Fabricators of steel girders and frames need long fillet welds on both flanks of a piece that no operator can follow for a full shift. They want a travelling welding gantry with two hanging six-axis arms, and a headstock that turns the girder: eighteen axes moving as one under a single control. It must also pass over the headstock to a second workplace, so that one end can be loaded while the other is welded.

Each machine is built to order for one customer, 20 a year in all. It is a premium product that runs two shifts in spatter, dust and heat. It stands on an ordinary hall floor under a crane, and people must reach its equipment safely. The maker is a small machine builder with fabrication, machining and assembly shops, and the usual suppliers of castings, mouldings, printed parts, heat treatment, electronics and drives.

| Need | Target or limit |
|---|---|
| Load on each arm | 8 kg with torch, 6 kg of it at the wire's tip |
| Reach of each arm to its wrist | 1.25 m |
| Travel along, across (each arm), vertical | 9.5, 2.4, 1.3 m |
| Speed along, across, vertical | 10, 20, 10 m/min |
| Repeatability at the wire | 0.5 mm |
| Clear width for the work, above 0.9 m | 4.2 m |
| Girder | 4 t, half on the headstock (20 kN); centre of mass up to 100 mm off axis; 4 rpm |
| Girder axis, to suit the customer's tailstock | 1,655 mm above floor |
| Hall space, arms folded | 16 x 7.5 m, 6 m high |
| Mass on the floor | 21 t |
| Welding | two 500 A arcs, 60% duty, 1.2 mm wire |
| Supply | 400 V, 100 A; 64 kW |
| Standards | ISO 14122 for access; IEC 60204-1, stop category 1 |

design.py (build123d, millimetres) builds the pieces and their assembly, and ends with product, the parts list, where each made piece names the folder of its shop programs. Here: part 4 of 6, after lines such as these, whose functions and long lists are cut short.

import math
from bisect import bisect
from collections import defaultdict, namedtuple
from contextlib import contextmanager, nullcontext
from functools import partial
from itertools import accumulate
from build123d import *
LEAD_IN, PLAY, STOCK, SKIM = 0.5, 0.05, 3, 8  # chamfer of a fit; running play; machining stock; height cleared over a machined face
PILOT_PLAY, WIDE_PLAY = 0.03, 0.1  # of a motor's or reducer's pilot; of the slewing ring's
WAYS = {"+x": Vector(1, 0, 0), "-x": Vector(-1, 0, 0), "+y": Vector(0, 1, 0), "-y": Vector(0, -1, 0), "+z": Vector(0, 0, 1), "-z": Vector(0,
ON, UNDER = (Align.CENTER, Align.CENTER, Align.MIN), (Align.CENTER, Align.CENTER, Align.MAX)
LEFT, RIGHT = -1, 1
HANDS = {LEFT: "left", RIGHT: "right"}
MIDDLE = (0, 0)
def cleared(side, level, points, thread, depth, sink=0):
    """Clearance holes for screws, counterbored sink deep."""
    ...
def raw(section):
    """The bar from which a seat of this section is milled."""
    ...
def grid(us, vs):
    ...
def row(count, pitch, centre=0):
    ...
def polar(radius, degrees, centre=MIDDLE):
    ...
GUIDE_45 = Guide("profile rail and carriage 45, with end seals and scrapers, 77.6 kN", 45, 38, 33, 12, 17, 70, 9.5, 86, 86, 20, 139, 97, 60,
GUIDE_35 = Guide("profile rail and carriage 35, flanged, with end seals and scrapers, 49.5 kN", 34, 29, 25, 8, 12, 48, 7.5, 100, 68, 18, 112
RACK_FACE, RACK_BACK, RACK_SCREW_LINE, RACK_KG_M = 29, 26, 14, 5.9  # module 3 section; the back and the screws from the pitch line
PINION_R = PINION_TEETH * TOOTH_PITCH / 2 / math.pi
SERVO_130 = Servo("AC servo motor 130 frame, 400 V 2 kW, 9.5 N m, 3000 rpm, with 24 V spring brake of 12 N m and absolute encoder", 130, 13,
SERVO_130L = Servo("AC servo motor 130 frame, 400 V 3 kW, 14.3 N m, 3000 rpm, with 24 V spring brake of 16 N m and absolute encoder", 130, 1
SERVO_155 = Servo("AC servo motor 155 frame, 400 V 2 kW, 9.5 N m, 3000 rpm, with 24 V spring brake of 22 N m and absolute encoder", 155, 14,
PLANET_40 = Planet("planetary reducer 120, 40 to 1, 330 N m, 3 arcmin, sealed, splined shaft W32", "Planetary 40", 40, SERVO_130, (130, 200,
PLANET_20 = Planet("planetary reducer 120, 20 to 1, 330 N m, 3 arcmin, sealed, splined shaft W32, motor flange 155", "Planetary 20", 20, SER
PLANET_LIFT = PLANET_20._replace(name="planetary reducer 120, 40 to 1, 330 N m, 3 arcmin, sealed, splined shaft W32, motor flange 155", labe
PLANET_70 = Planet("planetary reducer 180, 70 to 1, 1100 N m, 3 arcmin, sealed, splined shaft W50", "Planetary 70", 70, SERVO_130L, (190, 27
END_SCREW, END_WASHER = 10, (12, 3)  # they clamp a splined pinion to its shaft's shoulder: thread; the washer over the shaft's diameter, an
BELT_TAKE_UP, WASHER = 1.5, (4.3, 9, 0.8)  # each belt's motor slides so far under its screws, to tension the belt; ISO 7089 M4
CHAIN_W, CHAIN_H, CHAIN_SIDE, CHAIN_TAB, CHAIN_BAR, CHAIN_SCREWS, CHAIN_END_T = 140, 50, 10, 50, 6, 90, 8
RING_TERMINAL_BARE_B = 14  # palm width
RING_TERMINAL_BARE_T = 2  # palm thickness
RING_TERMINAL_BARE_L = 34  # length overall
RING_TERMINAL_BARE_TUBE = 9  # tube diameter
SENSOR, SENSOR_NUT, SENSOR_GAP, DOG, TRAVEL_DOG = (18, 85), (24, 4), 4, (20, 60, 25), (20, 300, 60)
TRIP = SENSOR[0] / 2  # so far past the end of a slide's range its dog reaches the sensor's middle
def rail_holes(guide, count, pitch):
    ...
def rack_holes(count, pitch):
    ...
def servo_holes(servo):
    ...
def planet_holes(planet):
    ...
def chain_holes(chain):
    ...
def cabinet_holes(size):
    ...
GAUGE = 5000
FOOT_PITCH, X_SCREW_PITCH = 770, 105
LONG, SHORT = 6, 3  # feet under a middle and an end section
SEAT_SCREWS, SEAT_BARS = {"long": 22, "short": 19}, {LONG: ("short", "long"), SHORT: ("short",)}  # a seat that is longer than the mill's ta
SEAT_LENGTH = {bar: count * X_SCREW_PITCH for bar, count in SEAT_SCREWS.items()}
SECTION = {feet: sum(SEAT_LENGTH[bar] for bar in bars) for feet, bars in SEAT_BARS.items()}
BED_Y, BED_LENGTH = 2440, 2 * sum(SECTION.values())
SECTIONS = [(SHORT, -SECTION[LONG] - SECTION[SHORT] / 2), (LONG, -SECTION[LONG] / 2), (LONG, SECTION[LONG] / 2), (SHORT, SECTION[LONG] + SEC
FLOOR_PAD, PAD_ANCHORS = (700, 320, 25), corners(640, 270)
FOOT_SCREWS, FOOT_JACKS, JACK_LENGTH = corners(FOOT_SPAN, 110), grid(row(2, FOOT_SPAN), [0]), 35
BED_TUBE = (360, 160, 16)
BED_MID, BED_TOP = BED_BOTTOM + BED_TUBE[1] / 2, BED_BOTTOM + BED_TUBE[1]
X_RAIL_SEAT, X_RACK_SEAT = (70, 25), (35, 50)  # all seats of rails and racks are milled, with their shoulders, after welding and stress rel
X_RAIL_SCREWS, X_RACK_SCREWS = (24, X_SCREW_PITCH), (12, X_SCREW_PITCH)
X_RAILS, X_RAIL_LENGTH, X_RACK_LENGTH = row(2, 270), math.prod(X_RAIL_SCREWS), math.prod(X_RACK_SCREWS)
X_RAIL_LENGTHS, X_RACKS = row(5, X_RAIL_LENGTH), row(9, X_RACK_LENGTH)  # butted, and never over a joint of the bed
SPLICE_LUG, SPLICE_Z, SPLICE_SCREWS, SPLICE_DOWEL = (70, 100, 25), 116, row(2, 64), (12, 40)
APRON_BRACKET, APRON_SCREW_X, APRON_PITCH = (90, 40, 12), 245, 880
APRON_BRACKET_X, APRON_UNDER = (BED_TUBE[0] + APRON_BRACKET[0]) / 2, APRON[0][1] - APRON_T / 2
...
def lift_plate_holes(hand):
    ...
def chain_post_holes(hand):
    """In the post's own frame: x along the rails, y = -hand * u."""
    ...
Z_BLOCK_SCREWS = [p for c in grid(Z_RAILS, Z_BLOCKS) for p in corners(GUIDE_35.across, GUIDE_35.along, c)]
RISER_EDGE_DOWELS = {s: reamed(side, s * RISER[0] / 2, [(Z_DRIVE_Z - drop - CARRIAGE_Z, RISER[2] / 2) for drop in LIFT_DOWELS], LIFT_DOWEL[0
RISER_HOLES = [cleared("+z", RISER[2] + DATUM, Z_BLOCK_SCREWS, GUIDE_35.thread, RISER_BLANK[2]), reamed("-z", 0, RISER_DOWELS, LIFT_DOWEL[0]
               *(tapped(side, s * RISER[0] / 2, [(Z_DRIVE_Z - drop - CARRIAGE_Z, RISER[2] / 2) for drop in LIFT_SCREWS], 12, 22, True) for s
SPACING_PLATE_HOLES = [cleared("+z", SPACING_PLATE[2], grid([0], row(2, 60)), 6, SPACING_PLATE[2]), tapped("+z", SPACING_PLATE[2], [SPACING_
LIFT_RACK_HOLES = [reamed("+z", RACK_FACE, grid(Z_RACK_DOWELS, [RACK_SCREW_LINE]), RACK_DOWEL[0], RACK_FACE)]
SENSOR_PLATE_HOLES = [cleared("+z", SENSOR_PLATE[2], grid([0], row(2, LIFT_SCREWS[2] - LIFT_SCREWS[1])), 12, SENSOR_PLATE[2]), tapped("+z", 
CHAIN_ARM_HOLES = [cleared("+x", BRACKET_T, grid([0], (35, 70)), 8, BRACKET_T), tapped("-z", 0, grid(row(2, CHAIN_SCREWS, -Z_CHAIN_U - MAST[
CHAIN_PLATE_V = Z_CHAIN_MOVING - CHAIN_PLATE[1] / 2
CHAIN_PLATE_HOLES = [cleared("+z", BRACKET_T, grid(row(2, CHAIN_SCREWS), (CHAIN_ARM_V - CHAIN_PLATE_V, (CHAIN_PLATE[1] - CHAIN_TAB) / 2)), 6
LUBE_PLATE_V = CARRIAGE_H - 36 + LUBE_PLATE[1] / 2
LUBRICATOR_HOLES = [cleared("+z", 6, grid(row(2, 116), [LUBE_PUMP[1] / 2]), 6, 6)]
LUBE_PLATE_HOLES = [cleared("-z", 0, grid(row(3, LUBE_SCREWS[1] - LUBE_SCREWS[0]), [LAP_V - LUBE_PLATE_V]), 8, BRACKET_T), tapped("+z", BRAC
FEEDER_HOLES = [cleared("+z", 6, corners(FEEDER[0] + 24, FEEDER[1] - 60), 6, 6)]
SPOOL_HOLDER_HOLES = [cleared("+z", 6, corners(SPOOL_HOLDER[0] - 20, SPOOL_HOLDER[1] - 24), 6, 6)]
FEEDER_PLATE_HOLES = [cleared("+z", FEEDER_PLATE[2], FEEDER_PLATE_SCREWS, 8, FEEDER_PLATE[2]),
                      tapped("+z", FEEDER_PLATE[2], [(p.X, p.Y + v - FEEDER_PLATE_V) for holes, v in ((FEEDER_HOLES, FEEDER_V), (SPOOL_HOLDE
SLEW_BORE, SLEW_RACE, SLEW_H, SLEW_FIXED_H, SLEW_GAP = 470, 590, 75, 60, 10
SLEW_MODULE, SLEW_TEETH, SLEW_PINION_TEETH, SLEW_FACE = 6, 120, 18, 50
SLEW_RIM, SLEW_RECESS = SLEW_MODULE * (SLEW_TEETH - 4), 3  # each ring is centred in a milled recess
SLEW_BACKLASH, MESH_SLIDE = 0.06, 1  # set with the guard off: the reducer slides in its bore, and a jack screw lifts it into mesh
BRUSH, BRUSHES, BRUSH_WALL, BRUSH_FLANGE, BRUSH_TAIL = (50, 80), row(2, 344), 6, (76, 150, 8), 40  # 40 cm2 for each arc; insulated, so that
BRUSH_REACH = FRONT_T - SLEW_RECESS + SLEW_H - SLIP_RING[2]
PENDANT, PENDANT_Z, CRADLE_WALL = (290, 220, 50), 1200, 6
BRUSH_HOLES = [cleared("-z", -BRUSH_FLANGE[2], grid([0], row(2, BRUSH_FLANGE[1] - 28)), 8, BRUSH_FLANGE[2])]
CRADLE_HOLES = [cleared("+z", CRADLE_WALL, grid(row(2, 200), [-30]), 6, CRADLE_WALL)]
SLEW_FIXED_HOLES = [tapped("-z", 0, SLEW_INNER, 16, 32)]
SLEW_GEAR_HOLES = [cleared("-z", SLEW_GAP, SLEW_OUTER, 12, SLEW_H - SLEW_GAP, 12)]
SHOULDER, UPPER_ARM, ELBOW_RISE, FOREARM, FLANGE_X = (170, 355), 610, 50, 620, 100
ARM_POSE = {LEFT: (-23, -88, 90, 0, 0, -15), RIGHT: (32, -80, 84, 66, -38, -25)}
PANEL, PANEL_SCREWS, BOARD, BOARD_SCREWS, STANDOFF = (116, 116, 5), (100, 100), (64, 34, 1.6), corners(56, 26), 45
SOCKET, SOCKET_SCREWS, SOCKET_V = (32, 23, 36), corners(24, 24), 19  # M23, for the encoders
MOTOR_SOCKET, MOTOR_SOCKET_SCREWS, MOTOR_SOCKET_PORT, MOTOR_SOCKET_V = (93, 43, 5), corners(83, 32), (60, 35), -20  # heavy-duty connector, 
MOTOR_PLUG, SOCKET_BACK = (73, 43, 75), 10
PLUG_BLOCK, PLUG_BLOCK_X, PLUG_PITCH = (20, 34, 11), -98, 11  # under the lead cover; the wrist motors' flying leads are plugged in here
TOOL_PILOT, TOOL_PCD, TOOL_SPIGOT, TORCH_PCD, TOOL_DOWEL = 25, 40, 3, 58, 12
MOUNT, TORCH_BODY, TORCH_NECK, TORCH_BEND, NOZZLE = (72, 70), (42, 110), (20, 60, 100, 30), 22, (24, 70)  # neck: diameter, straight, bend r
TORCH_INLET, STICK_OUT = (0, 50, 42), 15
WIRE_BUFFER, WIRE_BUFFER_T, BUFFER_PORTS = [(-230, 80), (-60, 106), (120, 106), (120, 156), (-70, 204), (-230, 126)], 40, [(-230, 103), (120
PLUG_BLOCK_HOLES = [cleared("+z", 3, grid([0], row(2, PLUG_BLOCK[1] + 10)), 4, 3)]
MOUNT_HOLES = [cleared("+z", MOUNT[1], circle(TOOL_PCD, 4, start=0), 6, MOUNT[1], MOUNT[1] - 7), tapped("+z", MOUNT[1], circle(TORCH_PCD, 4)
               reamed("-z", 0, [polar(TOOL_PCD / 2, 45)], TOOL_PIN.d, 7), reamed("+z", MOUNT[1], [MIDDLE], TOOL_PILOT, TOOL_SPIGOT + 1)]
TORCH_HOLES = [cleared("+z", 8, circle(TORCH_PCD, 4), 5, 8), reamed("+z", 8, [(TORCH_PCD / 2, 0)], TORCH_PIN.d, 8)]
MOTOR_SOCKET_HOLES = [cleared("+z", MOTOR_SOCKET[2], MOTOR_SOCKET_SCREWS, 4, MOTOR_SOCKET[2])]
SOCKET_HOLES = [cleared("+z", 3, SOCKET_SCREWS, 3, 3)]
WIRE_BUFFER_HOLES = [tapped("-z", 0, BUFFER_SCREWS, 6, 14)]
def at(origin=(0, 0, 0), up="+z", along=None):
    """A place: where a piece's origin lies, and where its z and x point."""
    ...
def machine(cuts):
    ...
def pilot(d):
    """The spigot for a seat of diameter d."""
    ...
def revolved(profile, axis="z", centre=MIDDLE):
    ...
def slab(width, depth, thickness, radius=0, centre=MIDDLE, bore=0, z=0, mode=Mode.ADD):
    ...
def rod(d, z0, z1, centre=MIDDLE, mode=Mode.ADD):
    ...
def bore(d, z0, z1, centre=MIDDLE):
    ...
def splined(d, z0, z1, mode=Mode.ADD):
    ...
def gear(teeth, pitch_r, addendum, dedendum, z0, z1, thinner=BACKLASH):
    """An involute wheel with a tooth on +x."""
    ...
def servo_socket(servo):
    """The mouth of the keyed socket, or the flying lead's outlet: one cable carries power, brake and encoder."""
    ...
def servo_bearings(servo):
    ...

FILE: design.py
def make_spool_case():
    """Two domed shells with hubs and ribs, closed along a rim by latches."""
    r, half = (size / 2 for size in SPOOL_CASE)
    axis = (0, r + SPOOL_HOLDER[2] + 6)
    shell = [(0, half + 26), (40, half + 26, 8), (48, half + 10), (r - 30, half, 60), (r, half - 22, 20), (r, 6), (r + 5, 6)]
    with BuildPart() as part:
        add(revolved([*shell, *((u, -v, *corner) for u, v, *corner in reversed(shell))], "x", axis))
        with BuildSketch(Plane.YZ):
            with Locations(axis), PolarLocations(r / 2 + 4, 6):
                SlotOverall(r / 2, 9)
        extrude(amount=half + 12, both=True)
        with BuildSketch(Plane.YZ):
            with Locations(axis), PolarLocations(r + 2, 3, 30, 180):
                RectangleRounded(16, 30, 4)
        extrude(amount=24, both=True)
        rod(SPOOL_SPIGOT, 0, 40)
        with BuildSketch(Plane.XZ.rotated((0, 0, -SPOOL_SLOT[2] / 2))):
            with Locations((SPOOL_SPIGOT / 2, SPOOL_LOCK[2])):
                Rectangle(2 * SPOOL_SLOT[0], SPOOL_SLOT[1])
        revolve(axis=Axis.Z, revolution_arc=SPOOL_SLOT[2], mode=Mode.SUBTRACT)
    return part.part


def make_wire_buffer():
    with BuildPart() as part:
        with BuildSketch() as outline:
            Polygon(*WIRE_BUFFER, align=None)
            fillet(outline.vertices(), 14)
        extrude(amount=WIRE_BUFFER_T)
        fillet(part.edges().filter_by(Axis.Z, reverse=True), 6)
        machine(WIRE_BUFFER_HOLES)
    return part.part


def make_socket():
    flange, d, length = SOCKET
    with BuildPart() as part:
        slab(flange, flange, 3, radius=4)
        rod(d, -SOCKET_BACK - PANEL[2], length)
        machine(SOCKET_HOLES)
    return part.part


def make_motor_socket():
    with BuildPart() as part:
        slab(*MOTOR_PLUG, radius=6)
        fillet(part.edges().group_by(Axis.Z)[-1], 5)
        slab(*MOTOR_SOCKET, radius=4)
        slab(*(size - 1 for size in MOTOR_SOCKET_PORT), SOCKET_BACK + PANEL[2], radius=3, z=-SOCKET_BACK - PANEL[2])
        machine(MOTOR_SOCKET_HOLES)
    return part.part


def make_plug_block():
    with BuildPart() as part:
        slab(*PLUG_BLOCK, radius=2)
        slab(10, PLUG_BLOCK[1] + 20, 3, radius=4)
        machine(PLUG_BLOCK_HOLES)
    return part.part


def make_collision_mount():
    d, h = MOUNT
    with BuildPart() as part:
        add(revolved([(0, 0), (d / 2 - 4, 0), (d / 2, 6), (d / 2, 34), (d / 2 - 5, 38), (d / 2, 42), (d / 2 - 5, 46), (d / 2, 50), (d / 2, h), (0, h)]))
        rod(pilot(TOOL_PILOT), -TOOL_SPIGOT, 0)
        machine(MOUNT_HOLES)
    return part.part


def neck_end():
    """Where the nozzle sits on the swan neck."""
    _, straight, radius, tail = TORCH_NECK
    return Pos(radius, 0, TORCH_BODY[1] + straight) * Rot(0, TORCH_BEND, 0) * Pos(-radius, 0, tail)


def make_torch():
    (d, h), (neck, straight, radius, tail) = TORCH_BODY, TORCH_NECK
    with BuildPart() as part:
        add(revolved([(0, 0), (MOUNT[0] / 2, 0), (MOUNT[0] / 2, 8), (d / 2, 8), (d / 2, h - 30), (neck / 2 + 3, h), (0, h)]))
        with Locations(at(TORCH_INLET, "+y")):
            Cylinder(15, TORCH_INLET[1], align=UNDER)
        with BuildLine(Plane.XZ):
            Line((0, h), (0, h + straight))
            CenterArc((radius, h + straight), radius, 180, -TORCH_BEND)
            PolarLine(polar(radius, 180 - TORCH_BEND, (radius, h + straight)), tail, 90 - TORCH_BEND)
        with BuildSketch(Plane.XY.offset(h)):
            Circle(neck / 2)
        sweep()
        rod(pilot(TOOL_PILOT), -TOOL_SPIGOT, 0)
        machine(TORCH_HOLES)
    return part.part


def make_nozzle():
    d, length = NOZZLE
    with BuildPart() as part:
        add(revolved([(0, 0), (d / 2, 0), (d / 2, length - 22), (9, length), (8, length), (8, length - 25), (3, length - 25), (3, length - 2), (0, length - 2)]))
    return part.part


def slew_race(play):
    r, z = SLEW_RACE / 2 + play, (SLEW_GAP + SLEW_FIXED_H) / 2
    return [(r, z - 10), (r + 10, z), (r, z + 10)]


def make_slew_inner():
    with BuildPart() as part:
        add(revolved([(SLEW_BORE / 2, 0), (pilot(SLEW_RACE) / 2, 0), *slew_race(-WIDE_PLAY / 2), (pilot(SLEW_RACE) / 2, SLEW_FIXED_H), (SLEW_BORE / 2, SLEW_FIXED_H)]))
        machine(SLEW_FIXED_HOLES)
    return part.part


def make_slew_gear():
    r = SLEW_RACE / 2 + PLAY
    with BuildPart() as part:
        gear(SLEW_TEETH, SLEW_MODULE * SLEW_TEETH / 2, SLEW_MODULE, 1.25 * SLEW_MODULE, SLEW_GAP, SLEW_GAP + SLEW_FACE, SLEW_BACKLASH / 2)
        rod(pilot(SLEW_RIM), SLEW_GAP + SLEW_FACE, SLEW_H)
        add(revolved([(0, 0), (r, 0), *slew_race(PLAY), (r, SLEW_H), (0, SLEW_H)]), mode=Mode.SUBTRACT)
        machine(SLEW_GEAR_HOLES)
    return part.part


def make_slew_pinion():
    with BuildPart() as part:
        gear(SLEW_PINION_TEETH, SLEW_MODULE * SLEW_PINION_TEETH / 2, SLEW_MODULE, 1.25 * SLEW_MODULE, PLANET_70.reach - SLEW_FACE, PLANET_70.reach - 1, SLEW_BACKLASH / 2)
        splined(PLANET_70.shaft, 0, PLANET_70.reach, Mode.SUBTRACT)
    return part.part


def make_brush():
    """z = 0 is the inside of the pedestal's front; the spring in its holder is left undrawn."""
    with BuildPart() as part:
        slab(*BRUSH, BRUSH_TAIL + BRUSH_REACH, radius=3, z=-BRUSH_TAIL)
    return part.part


def make_brush_holder():
    with BuildPart() as part:
        slab(*BRUSH_FLANGE, radius=8, z=-BRUSH_FLANGE[2])
        slab(*(size + 2 * BRUSH_WALL for size in BRUSH), BRUSH_REACH - 12, radius=8)
        add(make_brush(), mode=Mode.SUBTRACT)
        machine(BRUSH_HOLES)
    return part.part


def make_pendant():
    """It stands on y = 0, with its screen toward +z."""
    w, h, d = PENDANT
    with BuildPart() as part:
        slab(w, h, d, radius=25, centre=(0, h / 2), z=CRADLE_WALL)
        slab(170, 120, 2, radius=4, centre=(-30, h - 80), z=CRADLE_WALL + d - 2, mode=Mode.SUBTRACT)
        rod(36, CRADLE_WALL + d, CRADLE_WALL + d + 22, (w / 2 - 40, h - 40))
    return part.part


def make_pendant_cradle():
    w, h, d = PENDANT
    with BuildPart() as part:
        slab(w, h, CRADLE_WALL, radius=10, centre=(0, h / 2 - 50))
        slab(w + 2 * CRADLE_WALL, 70 + CRADLE_WALL, d + 2 * CRADLE_WALL, centre=(0, (70 - CRADLE_WALL) / 2))
        slab(w + 1, h, d + 1, centre=(0, h / 2), z=CRADLE_WALL, mode=Mode.SUBTRACT)
        machine(CRADLE_HOLES)
    return part.part


def gate_leaf(side, z0, z1):
    start, end, thickness = GATE_LEAF
    slab(end - start, thickness, z1 - z0, centre=(side * (start + end) / 2, -(GATE_BAR + thickness) / 2), z=z0)


def make_gate_hinge():
    """The pin stands on the origin, and the shut gate points along x."""
    (low, high), width = GATE_HINGE, GATE_BAR + 2 * GATE_LEAF[2]
    with BuildPart() as part:
        slab(8, width, high - low, centre=(4 - GATE_OFFSET, 0), z=low)
        for z in (low, high - GATE_PIN):
            slab(GATE_OFFSET + GATE_PIN, width, GATE_PIN, centre=((GATE_PIN - GATE_OFFSET) / 2, 0), z=z)
        rod(GATE_PIN - 2 * PLAY, low, high)
        gate_leaf(-1, low, high)
        slab(12, 32, GATE_PIN, centre=(-10, 16), z=low)
        slab(12, 12, 2 * GATE_PIN, centre=(-10, 26), z=low)  # the open gate meets this peg
    return part.part


def make_gate():
    (width, bottom, top), (overlap, tab), (low, high) = GATE, GATE_TAB, (GATE_HINGE[0] + GATE_PIN + PLAY, GATE_HINGE[1] - GATE_PIN - PLAY)
    heel, knuckle = GATE_LEAF[1] + GATE_BAR / 2, 2 * GATE_PIN
    toe, middle = width - GATE_BAR / 2, (low + high) / 2
    with BuildPart() as part:
        with BuildLine(Plane.XZ):
            FilletPolyline((heel, bottom), (heel, top), (toe, top), (toe, bottom), radius=100, close=True)
        with BuildSketch(Plane.XY.offset(middle)):
            with Locations((heel, 0)):
                Circle(GATE_BAR / 2)
        sweep()
        slab(toe - heel, *KNEE_RAIL, centre=((heel + toe) / 2, 0), z=RAIL_FOOT[2] + KNEE_Z - KNEE_RAIL[1] / 2)  # in line with the knee rails
        for z in (low, high - knuckle):
            rod(knuckle, z, z + knuckle)
            slab(heel, 8, knuckle, centre=(heel / 2, 0), z=z)
        bore(GATE_PIN, low, high)
        gate_leaf(1, low + knuckle, high - knuckle)
        slab(12, GATE_BAR / 2 + GATE_LEAF[2], high - low - 2 * knuckle, centre=(GATE_LEAF[1] + 4, -GATE_BAR / 4 - GATE_LEAF[2] / 2), z=low + knuckle)
        slab(12, HANDRAIL[0] / 2, 40, centre=(toe, HANDRAIL[0] / 4), z=middle - 20)
        slab(overlap + 12, tab, 40, centre=(toe + overlap / 2, (HANDRAIL[0] + tab) / 2), z=middle - 20)
    return part.part


def gate_spring_tips():
    coil, _, turns, pitch, leg = GATE_SPRING
    return [Vector(s * leg, -coil / 2, (sum(GATE_HINGE) + s * pitch * (turns + 2 * leg / math.pi / coil)) / 2) for s in (-1, 1)]


def make_gate_spring():
    """It sits wound a quarter turn, and presses with a leg on each leaf of the hinge."""
    (coil, wire, turns, pitch, _), tips = GATE_SPRING, gate_spring_tips()
    with BuildPart() as part:
        with BuildLine():
            for z in row(turns, pitch, (sum(GATE_HINGE) - pitch) / 2):
                add(Edge.make_helix(pitch, pitch, coil / 2, (0, 0, z)).rotate(Axis.Z, -90))
            for tip, z in zip(tips, row(2, turns * pitch, sum(GATE_HINGE) / 2)):
                Line(tip, (0, -coil / 2, z))
        with BuildSketch(Plane(tips[0], z_dir=(math.pi * coil, 0, pitch))):
            Circle(wire / 2)
        sweep()
    return part.part


def make_grease_manifold():
    with BuildPart() as part:
        slab(*MANIFOLD, radius=3)
        for x in row(3, 14):
            rod(6.5, MANIFOLD[2], MANIFOLD[2] + 6, (x, 0))
        machine(MANIFOLD_HOLES)
    return part.part


# ================================================================ where each copy lies, what carries it, and the order of assembly
PLACES, BODIES, BENCHES = defaultdict(list), {"floor": []}, [[]]
JOINS, JOINTS, STOPS, SPRINGS, COUPLES, DRIVES, TOOLS, CABLES, SOCKETS = [], [], [], [], [], [], [], [], {}


def xyz(vector):
    return [round(v, 5) for v in vector]


def point(place, local):
    return (place * Pos(Vector(local))).position


def way(place, side):
    return point(place, WAYS[side]) - place.position


def copy(name, body, place):
    PLACES[name].append(place)
    BODIES.setdefault(body, []).append(f"{name}-{len(PLACES[name])}")
    return BODIES[body][-1]


def step(names, side, travel):
    BENCHES[-1].append({"put": names, "from": xyz(WAYS[side] if isinstance(side, str) else side), "travel": travel} if BENCHES[-1] else {"put": names})
    return names


def put(name, body, place, side="+z", travel=60, weld=(), press=()):
    new = step([copy(name, body, place)], side, travel)[0]
    JOINS.extend([*([new, other, "weld"] for other in weld), *([new, other, "press"] for other in press)])  # welds are MAG fillets
    return new


@contextmanager
def group(name, side="+z", travel=100):
    """What is put inside is built aside, and then comes in as one."""
    BENCHES.append([])
    yield
    steps = BENCHES.pop()
    BENCHES[-1].append({"group": name, "steps": steps})
    step(["@" + name], side, travel)


def screws(body, place, holes, length, lift=0):
    heads = [place * at(p, holes.side) * Pos(0, 0, -holes.sink) for p in holes.spots]
    return step([copy(f"Screw M{holes.thread}x{length}", body, head) for head in heads], way(place, holes.side), length + holes.sink + lift)


def dowels(body, place, holes, length, holder, deep=None):
    """ISO 2338 m6, pressed so deep into the holder's holes: half their length, if not stated."""
    pins = [copy(f"Dowel {holes.d}x{length}", body, place * at(p, holes.side) * Pos(0, 0, -(deep or length / 2))) for p in holes.spots]
    JOINS.extend([pin, holder, "press"] for pin in step(pins, way(place, holes.side), (deep or length / 2) + 5))


def sliding_screws(body, place, holes, length):
    """M4 screws on washers, in holes that are wider by the belt's take-up."""
    step([copy("Washer", body, place * at(p, holes.side)) for p in holes.spots], way(place, holes.side), 10)
    screws(body, place * Pos(WAYS[holes.side] * WASHER[2]), holes._replace(thread=4), length)


def screwed(name, body, place, holes, length, travel=40):
    new = put(name, body, place, way(place, holes.side), travel)
    screws(body, place, holes, length)
    return new


def hinge(name, on, moves, place, side="+z", **more):
    JOINTS.append({"name": name, "type": "hinge", "on": on, "moves": moves, "at": xyz(place.position), "axis": xyz(way(place, side)), **more})


def slide(name, on, moves, origin, side, limits, **more):
    JOINTS.append({"name": name, "type": "slide", "on": on, "moves": moves, "at": xyz(origin), "axis": xyz(WAYS[side]), "range": list(limits), **more})


def servo_motor(axis, size, servo, body, place):
    """Stator, bearings, brake and encoder on the body; the rotor turns in them."""
    fixed = [*(copy(f"Servo {size} {part}", body, place) for part in ("stator", "brake", "encoder")), *(copy(f"Servo {size} bearing", body, place * Pos(0, 0, z)) for z in servo_bearings(servo))]
    stator, *_, rotor = step([*fixed, copy(f"Servo {size} rotor", f"{axis} rotor", place)], way(place, "-z"), servo.reach + 5)
    hinge(f"{axis} motor", body, f"{axis} rotor", place)
    SOCKETS[axis] = body, point(place, servo_socket(servo)), way(place, "-y")
    return stator, rotor


def geared_drive(axis, body, place, planet, pinion, turn, socket_turn=0):
    """A planetary reducer with its pinion, and the servo behind it. The flange lies on place's z = 0; the pinion stands at turn."""
    size, motor_screw = {SERVO_130: ("130", 25), SERVO_130L: ("130L", 25), SERVO_155: ("155", 30)}[planet.servo]
    motor = place * Pos(0, 0, -planet.length) * Rot(0, 0, socket_turn)
    with group(f"{axis} reducer", way(place, "-z"), planet.reach + 10):
        _, carrier, sun = step([copy(f"{planet.label} case", body, place), copy(f"{planet.label} carrier", f"{axis} pinion", place * Rot(0, 0, turn)), copy(f"{planet.label} sun", f"{axis} rotor", motor)], "+z", 0)
        wheel = put(pinion, f"{axis} pinion", place * Rot(0, 0, turn), way(place, "+z"), 55)
        screwed(f"{pinion} washer", f"{axis} pinion", place * Pos(0, 0, planet.reach - 1), cleared("+z", END_WASHER[1], [MIDDLE], END_SCREW, END_WASHER[1]), 20)
    screws(body, place, planet_holes(planet)[0], 45 if planet == PLANET_70 else 35)
    stator, rotor = servo_motor(axis, size, planet.servo, body, motor)
    screws(body, motor, servo_holes(planet.servo), motor_screw)
    JOINS.append([rotor, sun, "press"])  # keyed, and gripped by the reducer's own clamp hub
    hinge(f"{axis} pinion", body, f"{axis} pinion", place)
    COUPLES.append({"follows": f"{axis} motor", "drive": f"{axis} pinion", "ratio": planet.ratio, "between": [sun, carrier], "unit": True})
    return stator, rotor, wheel


def rack_drive(axis, joint, body, rack, rack_place, place, planet, motion, rating, socket_turn=0):
    """motion: the way in which the pinion runs along the rack as the joint's value grows."""
    along = way(rack_place, "+x")
    rolled = math.degrees((place.position - rack_place.position).dot(along) / PINION_R)
    tooth = way(rack_place * Rot(0, 0, 90 + rolled), "+x")
    turn = math.degrees(math.atan2(tooth.dot(way(place, "+y")), tooth.dot(way(place, "+x"))))
    stator, rotor, pinion = geared_drive(axis, body, place, planet, "Pinion", turn, socket_turn)
    COUPLES.insert(-1, {"follows": f"{axis} pinion", "drive": joint, "ratio": round(-math.degrees(WAYS[motion].dot(along) / PINION_R), 5), "between": [pinion, rack], "unit": True})
    DRIVES.append({"joint": joint, "by": [stator, rotor], **dict(zip(("rated", "peak", "speed"), rating)), "brake": True})


def cable_chain(name, chain, place, axis, side, screw):
    """It is screwed to both bodies of a slide, and bends as it rolls out between them."""
    joint, (radius, _, moving, drop, _) = next(j for j in JOINTS if j["name"] == axis), chain
    joint["flexes"], _ = step([copy(name, joint["on"], place), copy(f"{name.split()[0]} chain end", joint["moves"], place * Pos(-moving - CHAIN_TAB / 2, 0, radius - drop))], side, 200)
    screws(joint["on"], place, chain_holes(chain), screw)


def limit_sensor(axis, body, face, plate, kind="Limit sensor"):
    """Screwed into a plate until its gap is right, and locked by a nut; plate is the way from the sensing face to the plate's far side."""
    put(kind, body, face, way(face, "+z"), SENSOR[1])
    put("Sensor nut", body, face * Pos(0, 0, plate), way(face, "+z"), SENSOR[1] - plate + 5)
    SOCKETS[f"{axis} sensor"] = body, point(face, (0, 0, SENSOR[1])), way(face, "-z")


def earth_lug(name, body, place):
    """On a screw of its own, with the paint masked under it."""
    thickness, length, barrel = RING_TERMINAL_BARE_T, RING_TERMINAL_BARE_L - RING_TERMINAL_BARE_B / 2, RING_TERMINAL_BARE_TUBE
    screwed("Earth lug", body, place, cleared("+z", thickness, [MIDDLE], 8, thickness), 12, 20)
    SOCKETS[f"{name} earth"] = body, point(place, (length, 0, barrel / 2)), way(place, "-x")


def stop_block(body, place):
    screwed("Stop block", body, place, STOP_BLOCK_HOLES[0], 100)
    put("Bumper", body, place * at(STOP_BLOCK_HOLES[1].spots[0], "-x"), way(place, "-x"), 20)


def bed_frame(hand):
    return Pos(hand * GAUGE / 2, BED_Y, 0) * Rot(0, 0, 0 if hand == RIGHT else 180)


def x_rack_place(hand):
    return bed_frame(hand) * at((PINION_R, 0, BED_TOP + X_RACK_SEAT[1]), "+z", "-y")

def bed_section(hand, k):
    feet, y = SECTIONS[k]
    kind, here, end = "long" if feet == LONG else "short", bed_frame(hand) * Pos(0, y, 0), math.copysign(1, y)
    soles = [here * Pos(0, v, 0) for v in row(feet, FOOT_PITCH)]
    lugs = {s: [here * at((x, s * SECTION[feet] / 2, SPLICE_Z), side) for x in row(2, BED_TUBE[0] + SPLICE_LUG[0])] for side, s in (("+y", -1), ("-y", 1)) if feet == LONG or s != end}
    trough = here * Pos(X_TRAYS[0], 0, TRAY_Z)

    def welded_on(name, places, side):
        new = step([copy(name, "floor", place) for place in places], side, 40)
        JOINS.extend([piece, tube, "weld"] for piece in new)
        return new

    step([copy("Floor pad", "floor", sole) for sole in soles], "+z", 40)
    with group(f"{HANDS[hand]} bed section {k + 1}"):
        tube = put(f"Bed tube {kind}", "floor", here * Pos(0, 0, BED_MID))
        welded_on("Bed foot", [sole * Pos(0, 0, FLOOR_PAD[2]) for sole in soles], "-z")
        if feet == SHORT:
            outward = "+y" if end > 0 else "-y"
            put("Bed cap", "floor", here * at((0, end * SECTION[feet] / 2, BED_MID), outward), way(here, outward), weld=[tube])
            put("Travel dog", "floor", Pos(hand * (GAUGE / 2 + X_SENSOR[0]), X_SENSOR[1] + X_RANGE[hand * end > 0] + hand * end * (TRAVEL_DOG[1] / 2 + TRIP), BED_TOP + TRAVEL_DOG[2] / 2), weld=[tube])
        for s, bar in zip((-1, 1), SEAT_BARS[feet]):
            along = here * Pos(0, s * (SECTION[feet] - SEAT_LENGTH[bar]) / 2, BED_TOP)
            welded_on(f"Rack seat {bar}", [along * Pos(PINION_R + RACK_SCREW_LINE, 0, raw(X_RACK_SEAT)[1] / 2)], "+z")
            welded_on(f"Rail seat {bar}", [along * Pos(x, 0, raw(X_RAIL_SEAT)[1] / 2) for x in X_RAILS], "+z")
        ears = {s: welded_on("Splice lug", places, "+z") for s, places in lugs.items()}
        welded_on("Apron bracket", [here * Rot(0, 0, turn) * Pos(APRON_BRACKET_X, v, APRON_UNDER - APRON_BRACKET[2]) for turn, v in grid((0, 180), row(feet - 1, APRON_PITCH))], "+z")
        if hand == RIGHT:
            sleepers = welded_on("Tray sleeper", [here * Pos(SLEEPER_X, v, SLEEPER_Z) for v in stations(feet)], "-x")
            channel = put(("Glide trough", "Anchor tray", "Chain trough long", "Chain trough short")[k], "floor", trough, weld=sleepers)
    step([copy("Foot screw", "floor", sole * Pos(0, 0, FLOOR_PAD[2]) * Pos(p)) for sole, p in grid(soles, FOOT_SLOTS.spots)], "+z", 40)
    step([copy(f"Screw M20x{JACK_LENGTH}", "floor", sole * Pos(*p, FLOOR_PAD[2] + JACK_LENGTH)) for sole, p in grid(soles, FOOT_JACKS)], "+z", 40)
    for lug, ear in zip(lugs[-1], ears[-1]) if k else ():
        dowels("floor", lug, SPLICE_LUG_HOLES[1], SPLICE_DOWEL[1], ear, SPLICE_LUG[2] + SPLICE_DOWEL[1] / 2)
        screws("floor", lug, SPLICE_LUG_HOLES[0], 70)
        step([copy("Nut M16", "floor", lug * at((0, v, -SPLICE_LUG[2]), "-z")) for v in SPLICE_SCREWS], way(lug, "-z"), 30)
    if k == 1:
        earth_lug(f"{HANDS[hand]} bed", "floor", here * Pos(0, 0, BED_MID) * at(BED_EARTH.spots[0], "-x"))
    if hand == RIGHT:
        for holes in TROUGH_HOLES[feet] if y < 0 else ():
            step([copy("Glide bar", "floor", trough * Pos(WAYS[holes.side].X * GLIDE_X, v, GLIDE_Z)) for v in GLIDE_BARS[feet]], "+z", 130)
            screws("floor", trough, holes, 20)
        if k == 1:
            put("Trough grommet", "floor", trough * at((0, TROUGH_PORT_Y, TRAY_T), "+z", "+y"), "+z", 130, press=[channel])


def bed_covers(hand, feet, y):
    kind, here = "long" if feet == LONG else "short", bed_frame(hand) * Pos(0, y, 0)
    if hand == RIGHT:
        screwed(f"Cable tray {kind}", "floor", here * Pos(X_TRAYS[1], 0, TRAY_Z), TRAY_HOLES[feet][0], 12)
    for turn in (0, 180):
        screwed(f"Bed apron {kind}", "floor", here * Rot(0, 0, turn), APRON_HOLES[feet][0], 12)
    screwed(f"Drip strip {kind}", "floor", here * Pos(DRIP_X, 0, BED_TOP), DRIP_STRIP_HOLES[feet][0], 12)


def bed(hand):
    frame = bed_frame(hand)
    for k in range(len(SECTIONS)):
        bed_section(hand, k)
    for feet, y in SECTIONS:
        bed_covers(hand, feet, y)
    for x, y in grid(X_RAILS, X_RAIL_LENGTHS):
        screwed("Travel rail", "floor", frame * at((x, y, BED_TOP + X_RAIL_SEAT[1]), "+z", "+y"), rail_holes(GUIDE_45, *X_RAIL_SCREWS), 40)
    for along in X_RACKS:
        place = x_rack_place(hand) * Pos(along, 0, 0)
        length = screwed("Travel rack", "floor", place, rack_holes(*X_RACK_SCREWS), 35)
        if abs(place.position.Y - X_DRIVE_Y) < X_RACK_LENGTH / 2:
            rack = length
    for y in reversed(X_BLOCKS):
        step([copy("Guide block 45", "gantry", at((hand * GAUGE / 2 + x, y, BED_TOP + X_RAIL_SEAT[1]), "+z", "+y")) for x in X_RAILS], "-y", y - BED_Y + BED_LENGTH / 2 + 100)
    for side, end in (("+y", 1), ("-y", -1)):
        stop = frame * at((0, end * (BED_LENGTH / 2 + BED_CAP[2]), BED_MID + END_STOP_RISE), side, "-x" if end > 0 else "+x")
        screwed("End stop", "floor", stop, END_STOP_HOLES[0], 45)
        put("Bumper", "floor", stop * at(END_STOP_HOLES[1].spots[0], "-z"), way(stop, "-z"), 20)
    return rack


def stop_station(name, body, place):
    step([copy(part, body, place) for part in ("Stop station", "Stop button")], way(place, "+z"), 40)
    screws(body, place, SCANNER_HOLES[0], 12)
    SOCKETS[f"{name} stop"] = body, point(place, (STOP_STATION[0] / 2, 0, STOP_STATION[2] / 2)), way(place, "-x")


def outrigger(hand, y, side):
    """Each looks ahead with a scanner on its outboard side."""
    place = at((hand * GAUGE / 2, y, OUTRIGGER_Z), side, "+x" if hand == RIGHT else "-x")
    root, tip = place * Pos(0, 0, OUTRIGGER_FLANGE[2]), place * Pos(0, 0, 2 * OUTRIGGER_FLANGE[2] + OUTRIGGER_LENGTH)
    with group(f"{HANDS[hand]} outrigger {side}", side):
        tube = put("Outrigger tube", "gantry", root * Pos(0, 0, OUTRIGGER_LENGTH / 2))
        put("Outrigger flange", "gantry", place, way(place, "-z"), weld=[tube])
        put("Buffer flange", "gantry", root * Pos(0, 0, OUTRIGGER_LENGTH), side, weld=[tube])
    screws("gantry", place, OUTRIGGER_FLANGE_HOLES[0], 30)
    JOINS.append([*step([copy("Buffer plate", "gantry", tip), copy("Buffer", "gantry", tip)], side, 40), "glue"])  # sold bonded to its plate
    screws("gantry", tip, BUFFER_HOLES[0], 25)
    flank = root * at((OUTRIGGER[0] / 2, 0, SCANNER_AT), "+x")
    screwed("Approach scanner", "gantry", flank, SCANNER_HOLES[0], 12)
    SOCKETS[f"{HANDS[hand]} scanner {side}"] = "gantry", point(flank, (0, -SCANNER[1] / 2, SCANNER[2] - 15)), WAYS[side]


def leg(hand, rack):
    """A saddle with its drive, its two columns and what is screwed to them."""
    x, name = hand * GAUGE / 2, HANDS[hand]
    top = SADDLE_Z + PLATE_T
    saddle = screwed("Saddle", "gantry", Pos(x, 0, SADDLE_Z), SADDLE_HOLES[0], 30)
    dowels("gantry", Pos(x, 0, SADDLE_Z), SADDLE_HOLES[-2], COLUMN_DOWEL[1], saddle)
    screwed("Grease manifold", "gantry", at((x + MANIFOLD_X, SADDLE_ENDS[0], SADDLE_Z + PLATE_T / 2), "-y"), MANIFOLD_HOLES[0], 20)
    rack_drive(f"X {name}", "X", "gantry", rack, x_rack_place(hand), at((x, X_DRIVE_Y, top), "-z", "+y"), PLANET_40, "+y", (10000, 19000, 167), 0 if hand == RIGHT else 180)
    level = BED_TOP + TRAVEL_DOG[2] + SENSOR_GAP
    limit_sensor(f"X {name}", "gantry", Pos(x + hand * X_SENSOR[0], X_SENSOR[1], level), top - level)  # each side is homed on its own dog, which squares the bridge
    halves = [at((x, HOOD_Y, top), "+z", along) for along in ("+y", "-y")]
    with group(f"{name} drive hood", "+z", 520):
        put("Drive hood half", "gantry", halves[1], "+y", weld=[put("Drive hood half", "gantry", halves[0])])
    for half in halves:
        screws("gantry", half, HOOD_HOLES[0], 12)
    for kind, y, (_, length), holes in (("Front", FRONT_Y, FRONT_COLUMN, FRONT_FOOT_CUTS), ("Rear", REAR_Y, REAR_COLUMN, REAR_FOOT_CUTS)):
        with group(f"{name} {kind.lower()} column"):
            tube = put(f"{kind} column" if hand == LEFT else {"Front": "Towing column", "Rear": "Ladder column"}[kind], "gantry", Pos(x, y, COLUMN_Z + length / 2))
            put(f"{kind} foot plate", "gantry", Pos(x, y, top), "-z", weld=[tube])
            head = put(f"{kind} head plate", "gantry", Pos(x, y, COLUMN_Z + length), weld=[tube])
        if kind == "Front":
            dowels("gantry", Pos(x, y, COLUMN_Z + length), FRONT_HEAD_CUTS[1], COLUMN_DOWEL[1], head)
            for ports in (h for h in (TOWING_COLUMN_HOLES if hand == RIGHT else FRONT_COLUMN_HOLES) if h.d == CABLE_HOLE):
                for port in ports.spots:
                    put("Frame grommet", "gantry", Pos(x, y, FRONT_MID) * at(port, ports.side), ports.side, 20, press=[tube])
        for hole in holes[0].spots:
            screws("gantry", Pos(x, y, top), holes[0]._replace(spots=[hole]), 50, lift=40)
    ends = at((x, FRONT_COLUMN[0], STRUT_Z), "+y"), at((x, REAR_Y - REAR_COLUMN[0] / 2, STRUT_Z), "-y")
    with group(f"{name} strut", "+x", 300):
        tube = put("Strut tube", "gantry", ends[0] * Pos(0, 0, STRUT_FLANGE[2] + STRUT_LENGTH / 2))
        for end in ends:
            put("Strut flange", "gantry", end, way(end, "-z"), weld=[tube])
    for end in ends:
        screws("gantry", end, STRUT_FLANGE_HOLES[0], 30)
    stop_station(f"{name} column", "gantry", at((x, REAR_Y + REAR_COLUMN[0] / 2, COLUMN_STOP_Z), "+y", "+x" if hand == LEFT else "-x"))
    outrigger(hand, 0, "-y")
    outrigger(hand, REAR_Y + REAR_COLUMN[0] / 2, "+y")


def x_chain_place():
    return at((X_CHAIN_X, X_CHAIN_BEND, X_CHAIN_Z), "+z", "+y")


def tow_arm():
    cable_chain("Travel chain", X_CHAIN, x_chain_place(), "X", "+z", 16)
    flange, bracket = at(((GAUGE - COLUMN_W) / 2, TOW_Y, TOW_Z), "-x"), Pos(X_CHAIN_X, TOW_Y, X_CHAIN_TOP)
    with group("tow arm"):
        tube = put("Tow arm", "gantry", flange * Pos(0, 0, TOW_FLANGE[2] + TOW_LENGTH / 2))
        put("Tow flange", "gantry", flange, "+x", weld=[tube])
        put("Tow bracket", "gantry", bracket, "-x", weld=[tube])
    screws("gantry", flange, TOW_FLANGE_HOLES[0], 25)
    screws("gantry", bracket, TOW_BRACKET_HOLES[0], 12)


def rail_feet(plate, line, places):
    return [put("Rail foot", "gantry", line * Pos(u, 0, 0), weld=[plate]) for u in places]


def guard_rails(plate):
    """Hoops on foot plates, with knee rails and toe boards lapped on their inner side."""
    def run(line, inward, hoops, flats, middle, posts=(), toe_board=True):
        legs, feet = [], []
        for kind, u in hoops:
            span = HOOPS[kind][0]
            props = [put("Rail post", "gantry", line * at((x - RAIL_POST_T / 2, 0, RAIL_FOOT[2]), "+x"), weld=rail_feet(plate, line, [x])) for x in posts if abs(x - u) < span / 2]
            feet += rail_feet(plate, line, row(2, span, u))
            legs += [*props, put(kind, "gantry", line * Pos(u, 0, RAIL_FOOT[2]), weld=[*feet[-2:], *props])]
        inside = Pos(WAYS[inward] * (HANDRAIL[0] + KNEE_RAIL[0]) / 2) * line * Pos(middle, 0, RAIL_FOOT[2])
        if toe_board:
            put(f"Toe board {flats}", "gantry", inside * Pos(0, 0, TOE_BOARD[1] / 2), "+z", HANDRAIL_H, weld=feet)
        put(f"Knee rail {flats}", "gantry", inside * Pos(0, 0, KNEE_Z), "+z", HANDRAIL_H, weld=legs)

    spaced = lambda kind, count, middle: [(kind, u) for u in row(count, HOOPS[kind][0] + HOOP_GAP, middle)]
    beside = lambda kind, s, edge: (kind, edge + s * (HOOPS[kind][0] + HOOP_GAP) / 2)
    run(at((RAIL_LEFT, 0, DECK_Z), "+z", "+y"), "+x", spaced("End rail", 2, RAIL_MIDDLE[1]), "end", RAIL_MIDDLE[1])
    for kind, flats, s, y in zip(("End rail", "Corner rail"), ("short", "corner"), (-1, 1), LADDER_HOOPS):
        hoop = beside(kind, s, y + s * HOOP_GAP / 2)
        run(at((RAIL_RIGHT, 0, DECK_Z), "+z", "+y"), "-x", [hoop], flats, y + s * (RAIL_FOOT[0] + GUARD_FLATS[flats] + 4) / 2)  # the flats go on to the ladder hoop's foot
    left, right = beside("Handrail", LEFT, RAIL_BREAK), beside("Long handrail", RIGHT, RAIL_BREAK)  # the rear and the front rail both break near the middle
    run(Pos(0, RAIL_REAR, DECK_Z), "-y", [left, right], "long", RAIL_MIDDLE[0], RAIL_POSTS)
    run(Pos(0, RAIL_FRONT, DECK_Z), "+y", [left, *spaced("Front rail", 2, right[1])], "long", RAIL_MIDDLE[0], RAIL_POSTS[::2], toe_board=False)
    put("Toe board short", "gantry", Pos(0, DUCT_Y - DUCT[-1][0], DECK_Z + TOE_BOARD[1] / 2), weld=[plate])  # in front the ducts are the toe board; these two close their gaps
    put("Toe board short", "gantry", Pos(RAIL_RIGHT - HANDRAIL[0] - GUARD_FLATS["short"] / 2, RAIL_FRONT + RAIL_FOOT[1] / 2 + TOE_BOARD[0], DECK_Z + TOE_BOARD[1] / 2), weld=[plate])


def ladder(plate):
    bracket, stay = at((DECK_END + DECK_END_PLATE[2], LADDER_Y, DECK_MID), "+x"), at((DECK_END, STAY_Y, STAY_Z), "+x")
    near, far = (Pos(LADDER_X, y, LADDER_FOOT + STILE_LENGTH / 2) for y in row(2, RUNG_LENGTH + STILE[1], LADDER_Y))
    with group("ladder", "+x"):
        stiles = [put("Ladder stile", "gantry", near)]
        rungs = [put("Ladder rung", "gantry", Pos(LADDER_X, LADDER_Y, DECK_Z - RUNG[1] / 2 - k * RUNG_PITCH), "+y", weld=stiles) for k in range(RUNGS)]
        stiles.append(put("Ladder stile", "gantry", far, "+y", weld=rungs))
        put("Ladder bracket", "gantry", bracket, "-x", weld=stiles)
        put("Ladder stay", "gantry", stay, "-x", weld=stiles)
    screws("gantry", bracket, LADDER_BRACKET_HOLES[0], 25)
    screws("gantry", stay, LADDER_STAY_HOLES[0], 40)
    hoops = [put("Ladder hoop", "gantry", Pos(RAIL_RIGHT, y, DECK_Z + RAIL_FOOT[2]), "+x", 120, weld=[*rail_feet(plate, Pos(0, y, DECK_Z), [RAIL_RIGHT]), stile]) for y, stile in zip(LADDER_HOOPS, stiles)]
    guard = Pos(RAIL_RIGHT + LADDER_HOOP[0] - HANDRAIL[0] / 2, LADDER_Y, DECK_Z)
    bows = [put("Back guard", "gantry", guard * Pos(0, 0, z), "+x", weld=hoops) for z in BACK_GUARD_Z]
    for turn in GUARD_BARS:
        bar = guard * Pos(BACK_GUARD_REACH - BACK_GUARD_R, 0, sum(BACK_GUARD_Z) / 2) * Rot(0, 0, turn) * Pos(BACK_GUARD_R + BACK_GUARD[0], 0, 0)
        put("Guard bar", "gantry", bar, way(bar, "+x"), weld=bows)
    gate = at((RAIL_RIGHT, LADDER_HOOPS[0] + HANDRAIL[0] / 2 + GATE_OFFSET, DECK_Z), "+z", "+y")
    post, leaf, spring = step([copy("Gate hinge", "gantry", gate), copy("Gate", "gate", gate), copy("Gate spring", "gantry", gate)], "-x", 60)
    JOINS.append([post, hoops[0], "weld"])
    hinge("gate", "gantry", "gate", gate, range=[0, GATE_SWING])  # it opens onto the deck only, and its spring shuts it against the far hoop
    STOPS.extend({"joint": "gate", "at": angle, "between": [leaf, other]} for angle, other in ((0, hoops[1]), (GATE_SWING, post)))
    SPRINGS.append({"copy": spring, **{end: [body, xyz(point(gate, tip))] for end, body, tip in zip(("from", "to"), ("gantry", "gate"), gate_spring_tips())}})


def deck():
    pads, flanges = [Pos(s * GAUGE / 2, REAR_Y, DECK_PAD_Z) for s in HANDS], [at((s * GAUGE / 2, FRONT_COLUMN[0], DECK_MID), "+y") for s in HANDS]
    with group("deck", "+y"):
        front = put("Deck beam", "gantry", Pos(0, DECK_FRONT + DECK_BEAM[0] / 2, DECK_MID))
        joists = [put("Deck joist", "gantry", Pos(x, DECK_Y, DECK_MID), "+y", weld=[front]) for x in JOISTS]
        rear = put("Deck beam", "gantry", Pos(0, DECK_FRONT + DECK_DEPTH - DECK_BEAM[0] / 2, DECK_MID), "+y", weld=joists)
        for pad, flange in zip(pads, flanges):
            tie = put("Side tie", "gantry", Pos(pad.position.X, DECK_FRONT - TIE_LENGTH / 2, DECK_MID), "-y", weld=[front])
            put("Strut flange", "gantry", flange, "-y", weld=[tie])
            put("Deck pad", "gantry", pad, "-z", weld=[front])
        plate = put("Deck plate", "gantry", Pos(0, DECK_Y, DECK_Z - DECK_T), weld=[front, rear])
        put("Deck end plate", "gantry", at((DECK_END, DECK_Y, DECK_MID), "+x"), "+x", weld=[front, rear])
        guard_rails(plate)
    for pad, flange in zip(pads, flanges):
        for hole in REAR_HEAD_CUTS[0].spots:
            screws("gantry", pad * Pos(0, 0, -END_PLATE), REAR_HEAD_CUTS[0]._replace(spots=[hole]), 50, lift=40)
        screws("gantry", flange, STRUT_FLANGE_HOLES[0], 30)
    for s in HANDS:
        duct = at((s * DUCT_X, DUCT_Y, DECK_Z), "+z", "+y")
        for turn in (0, 180):
            screwed("Cable duct", "gantry", duct * Rot(0, 0, turn), DUCT_HOLES[0], 10)
        screwed("Duct lid", "gantry", duct, DUCT_LID_HOLES[0], 10)
    for name, size, place in DECK_UNITS:
        screwed(name, "gantry", place, cabinet_holes(size), 14)
    stop_station("deck", "gantry", DECK_UNITS[0][2] * at((-CONTROL_CABINET[0] / 2, 0, DECK_STOP_Z), "-x"))
    earth_lug("deck", "gantry", Pos(*DECK_EARTH, DECK_Z))
    ladder(plate)


def y_rack_place():
    return at((0, -Y_RACK_SEAT[1], Y_RACK_Z), "-y")


def y_chain_place(hand):
    return at((hand * Y_CHAIN_BEND[hand], Y_CHAIN_Y, Y_CHAIN_Z), "+z", "+x" if hand == RIGHT else "-x")

def beam():
    pads = [Pos(s * GAUGE / 2, FRONT_Y, BEAM_Z - END_PLATE) for s in HANDS]
    with group("beam"):
        front = put("Beam front web", "gantry", at((0, BEAM_T, BEAM_MID), "-y"))
        bottom = put("Beam bottom flange", "gantry", Pos(0, BEAM_D / 2, BEAM_Z), "+y", weld=[front])
        for x in DIAPHRAGMS:
            put("Beam diaphragm", "gantry", at((x - DIAPHRAGM_T / 2, BEAM_D / 2, BEAM_MID), "+x"), weld=[front, bottom])
        top = put("Beam top flange", "gantry", Pos(0, BEAM_D / 2, BEAM_TOP - BEAM_T), weld=[front])
        rear = put("Beam rear web", "gantry", at((0, BEAM_D, BEAM_MID), "-y"), "+y", weld=[top, bottom])
        for s, side, pad in zip(HANDS, ("-x", "+x"), pads):
            put("Beam end plate", "gantry", at((s * BEAM_LENGTH / 2, BEAM_D / 2, BEAM_MID), side), side, weld=[front, rear])
            put("Beam pad", "gantry", pad, "-z", weld=[front, rear])
            put("Trip dog", "gantry", at((s * (Y_OUT + Y_SENSOR[0] + DOG[1] / 2 + TRIP), -DOG[2] / 2, CARRIAGE_Z + Y_SENSOR[1]), "-y", "+z"), "-y", weld=[front])
        for x, z in grid(row(2, math.prod(Y_RAIL_SCREWS) / 2), Y_RAILS):
            put("Cross rail seat", "gantry", at((x, -raw(Y_RAIL_SEAT)[1] / 2, z), "-y"), "-y", weld=[front])
        for x in row(2, math.prod(Y_RACK_SEAT_SCREWS) / 2):
            put("Cross rack seat", "gantry", at((x, -raw(Y_RACK_SEAT)[1] / 2, Y_RACK_Z + RACK_SCREW_LINE), "-y"), "-y", weld=[front])
    for pad in pads:
        screws("gantry", pad, BEAM_PAD_CUTS[0], 50)
    for x in LEDGES:
        screwed("Drip ledge", "gantry", at((x, 0, BEAM_Z), "+z", "+y"), DRIP_LEDGE_HOLES[0], 12)
    for z, side in zip(Y_RAILS, HANDS):  # the joints of the two rails are staggered, so that a carriage crosses them one block at a time
        screwed("Cross rail", "gantry", at((side * Y_SHORT_RAIL / 2, -Y_RAIL_SEAT[1], z), "-y"), rail_holes(GUIDE_35, *Y_LONG_SCREWS), 25)
        screwed("Cross rail short", "gantry", at((-side * Y_LONG_RAIL / 2, -Y_RAIL_SEAT[1], z), "-y"), rail_holes(GUIDE_35, *Y_SHORT_SCREWS), 25)
    # Each length of the rack is set from the one before with a toothed joint gauge, and then tightened
    racks = {x: screwed("Cross rack", "gantry", y_rack_place() * Pos(x, 0, 0), rack_holes(*Y_RACK_SCREWS), 30) for x in Y_RACKS}
    for hand, name in HANDS.items():
        outward = "+x" if hand == RIGHT else "-x"
        for u in Y_BLOCKS:
            x = MAST_X[hand] + hand * u
            step([copy("Guide block 35", f"{name} carriage", at((x, -Y_RAIL_SEAT[1], z), "-y")) for z in Y_RAILS], outward, Y_RAIL_LENGTH / 2 - abs(x) + 70)
        stop_block("gantry", at((hand * Y_STOP_X, -STOP_BLOCK[2] / 2, Y_STOP_Z), "-y", outward))
        tray = screwed(f"Cross tray {name}", "gantry", at((hand * BEAM_LENGTH / 4, Y_CHAIN_Y, BEAM_TOP), "+z", "-y" if hand == RIGHT else "+y"), CROSS_TRAY_HOLES[0], 12)
        put("Tray grommet", "gantry", at((hand * TRAY_PORT_X, Y_CHAIN_Y + Y_TRAY[-1][0] + TRAY_T / 2, BEAM_TOP + TRAY_PORT_Z), "+y"), "+y", 20, press=[tray])
    return racks


def z_chain_place(hand):
    return at((MAST_X[hand] + hand * Z_CHAIN_U, Z_CHAIN_Y, Z_CHAIN_BEND[hand]), "-y", "+z")


def carriage_and_mast(hand, cross_racks):
    name, x, z = HANDS[hand], MAST_X[hand], MAST_Z[hand]
    carriage, mast = f"{name} carriage", f"{name} mast"
    outward, inward = ("+x", "-x")[::hand]
    slide(f"Y {name}", "gantry", carriage, (x, CARRIAGE_BACK, Y_RAILS[1]), "+x", sorted((hand * Y_OUT - x, -hand * Y_ACROSS - x)), after={f"Y {HANDS[-hand]}": -hand * Y_OUT - MAST_X[-hand]})
    slide(f"Z {name}", carriage, mast, (x, MAST_SEAT_Y, CARRIAGE_Z + RISER[1] / 2), "+z", (Z_LOWEST - z, Z_LOWEST + Z_STROKE - z))

    cable_chain(f"Cross chain {name}", Y_CHAIN[hand], y_chain_place(hand), f"Y {name}", "+z", 20)
    plate = at((x, CARRIAGE_BACK, CARRIAGE_Z), "-y")
    post, lube = at((x, 0, CARRIAGE_Z), "+z", "+y"), plate * Pos(hand * LUBE_U, LUBE_PLATE_V, -BRACKET_T)
    foot, riser_place = Pos(x, MAST_Y, z), plate * Pos(0, 0, PLATE_T)
    rack_place = at((x + hand * Z_RACK_U, Z_RACK_Y, z + Z_RACK_MID), outward, "+z" if hand == RIGHT else "-z")
    with group(f"{name} lift", "-y", 400):  # its blocks are tightened on their rails; it goes on and off the beam as one, by screws from the front
        tube = put(f"Mast {name}", mast, foot * Pos(0, 0, MAST_MID))
        put("Mast flange", mast, foot, "-z", weld=[tube])
        put("Mast cap", mast, foot * Pos(0, 0, MAST_FLANGE[2] + MAST_LENGTH), weld=[tube])
        seat = put(f"Mast seat {name}", mast, Pos(x, MAST_BACK + raw(MAST_SEAT)[1] / 2, z + MAST_SEAT_MID), "+y", weld=[tube])
        for v in row(2, Z_STROKE + DOG[1] + 2 * TRIP, Z_SENSOR[1] - Z_LOWEST - Z_STROKE / 2):
            put("Trip dog", mast, at((x - hand * (MAST_SEAT[0] + DOG[2]) / 2, Z_SENSOR[0], z + v), inward), inward, weld=[seat])
        for u in Z_RAILS:
            screwed("Lift rail", mast, at((x + u, MAST_SEAT_Y, z + Z_RAIL_MID), "+y", "+z"), rail_holes(GUIDE_35, *Z_RAIL_SCREWS), 30)
        rack = screwed("Lift rack", mast, rack_place, rack_holes(*Z_RACK_SCREWS), 35)
        dowels(mast, rack_place, LIFT_RACK_HOLES[0], RACK_DOWEL[1], seat, RACK_DOWEL[1] + 3)
        for v in Z_BLOCKS:
            step([copy("Guide block 35", carriage, at((x + u, MAST_SEAT_Y, CARRIAGE_Z + v), "+y", "+z")) for u in Z_RAILS], "+z", z + MAST_LENGTH - CARRIAGE_Z - v + GUIDE_35.length)
        for v, away in zip(MAST_STOPS, ("-z", "+z")):
            stop_block(mast, at((x, MAST_SEAT_Y + STOP_BLOCK[2] / 2, z + v), "+y", away))
        riser = put("Lift riser", carriage, riser_place, "+y")
        for holes in (RISER_HOLES[1], RISER_EDGE_DOWELS[hand]):
            dowels(carriage, riser_place, holes, LIFT_DOWEL[1], riser)
        screwed(f"Carriage plate {name}", carriage, plate, cleared("-z", 0, Z_BLOCK_SCREWS, GUIDE_35.thread, PLATE_T), 110)
        screwed(f"Chain post {name}", carriage, post, chain_post_holes(hand)[0], 16)
        screwed("Lubricator plate", carriage, lube, LUBE_PLATE_HOLES[0]._replace(spots=LUBE_PLATE_HOLES[0].spots[::hand][:2]), 16)
    screws(carriage, plate, carriage_holes(hand)[0], 35)
    lookout = plate * at((-hand * CARRIAGE_IN, SPACING_V, PLATE_T / 2), inward, "+z")
    with group(f"{name} distance switch", inward):
        put("Spacing plate", carriage, lookout)
        limit_sensor(f"{name} spacing", carriage, lookout * at((*SPACING_SENSOR, SPACING_REACH), "-z"), SPACING_REACH, "Distance switch")
    screws(carriage, lookout, SPACING_PLATE_HOLES[0], 20)
    screws(carriage, post, chain_post_holes(hand)[1], 12)
    limit_sensor(f"Y {name}", carriage, at((x + hand * Y_SENSOR[0], -DOG[2] - SENSOR_GAP, CARRIAGE_Z + Y_SENSOR[1]), "-y"), -CARRIAGE_FRONT - DOG[2] - SENSOR_GAP)
    put("Bumper", carriage, plate * at((-hand * HORN[0], HORN_V, PLATE_T / 2), inward), inward, 20)
    pinion_x = x + hand * Y_DRIVE[0]
    cross_rack = cross_racks[min(Y_RACKS, key=lambda middle: abs(middle - pinion_x))]
    rack_drive(f"Y {name}", f"Y {name}", carriage, cross_rack, y_rack_place(), at((pinion_x, CARRIAGE_FRONT, CARRIAGE_Z + Y_DRIVE[1]), "+y"), PLANET_20, "+x", (5600, 16000, 333), 180)

    screwed("Sensor plate", carriage, at((x - hand * RISER[0] / 2, RISER_Y, Z_SENSOR[1]), inward), SENSOR_PLATE_HOLES[0], 25)
    reach = MAST_SEAT[0] / 2 + DOG[2] + SENSOR_GAP
    limit_sensor(f"Z {name}", carriage, at((x - hand * reach, *Z_SENSOR), inward), RISER[0] / 2 + SENSOR_PLATE[2] - reach)
    lift = at((x + hand * RISER[0] / 2, Z_DRIVE_Y, Z_DRIVE_Z), outward, "+y" if hand == RIGHT else "-y")
    screwed(f"Lift drive plate {name}", carriage, lift, lift_plate_holes(hand)[0], 45)
    rack_drive(f"Z {name}", f"Z {name}", carriage, rack, rack_place, lift * at((0, 0, PLATE_T), "-z"), PLANET_LIFT, "-z", (10000, 19000, 167), 180)
    screwed("Lubricator", carriage, plate * Pos(hand * LUBE_U, LUBE_V, 0), LUBRICATOR_HOLES[0], 12)
    put("Grease tank", carriage, plate * Pos(hand * LUBE_U, LUBE_V, 0))

    screwed("Chain arm", mast, at((x - hand * MAST[0] / 2, Z_CHAIN_FRONT, z + CHAIN_ARM_V), "+y", inward), CHAIN_ARM_HOLES[0], 16)
    cable_chain(f"Lift chain {name}", Z_CHAIN[hand], z_chain_place(hand), f"Z {name}", "-y", 12)
    cover = at((x + hand * Z_CHAIN_U, Z_CHAIN_FRONT, z + CHAIN_PLATE_V), "-y")
    screwed("Chain plate", mast, cover, CHAIN_PLATE_HOLES[0], 12)
    face = foot * at((0, -MAST[1] / 2, 0), "-y")
    screwed("Feeder plate", mast, face * Pos(0, FEEDER_PLATE_V, 0), FEEDER_PLATE_HOLES[0], 20)
    screwed("Wire feeder", mast, face * Pos(0, FEEDER_V, FEEDER_PLATE[2]), FEEDER_HOLES[0], 12)
    spool = face * Pos(0, SPOOL_V, FEEDER_PLATE[2])
    screwed("Spool holder", mast, spool, SPOOL_HOLDER_HOLES[0], 12)
    put("Spool case", mast, spool * Rot(0, 0, -hand * SPOOL_LEAN), "-y")
    put("Screw M{}x{}".format(*SPOOL_LOCK), mast, spool * at((SPOOL_SPIGOT / 2 - SPOOL_SLOT[0] + SPOOL_LOCK[1], 0, SPOOL_LOCK[2]), "+x"), way(spool, "+x"), SPOOL_LOCK[1])


def arm_frames(hand):
    """Base, turret, upper arm, elbow, forearm, wrist and flange: each body's name and place."""
    a1, a2, a3, a4, a5, a6 = ARM_POSE[hand]
    frames = accumulate([at((MAST_X[hand], MAST_Y, MAST_Z[hand]), "-z", "-y"), Rot(0, 0, a1), Pos(SHOULDER[0], 0, SHOULDER[1]) * Rot(0, a2 + 90, 0), Pos(0, 0, UPPER_ARM) * Rot(0, a3 - 90, 0),
                         Pos(FOREARM, 0, ELBOW_RISE) * Rot(a4, 0, 0), Rot(0, a5, 0), Rot(a6, 0, 0)], lambda a, b: a * b)
    return [f"{HANDS[hand]} {link}" for link in ("mast", "turret", "upper arm", "elbow", "forearm", "wrist", "flange")], list(frames)


def reducer(k, case, output):
    """The parts of an arm's reducer; case and output are each a body and a place."""
    return [copy(f"A{k} {part}", *side) for part, side in (("reducer case", case), ("reducer output", output), ("bearing outer ring", case), ("bearing inner ring", output), ("lip seal", case))]
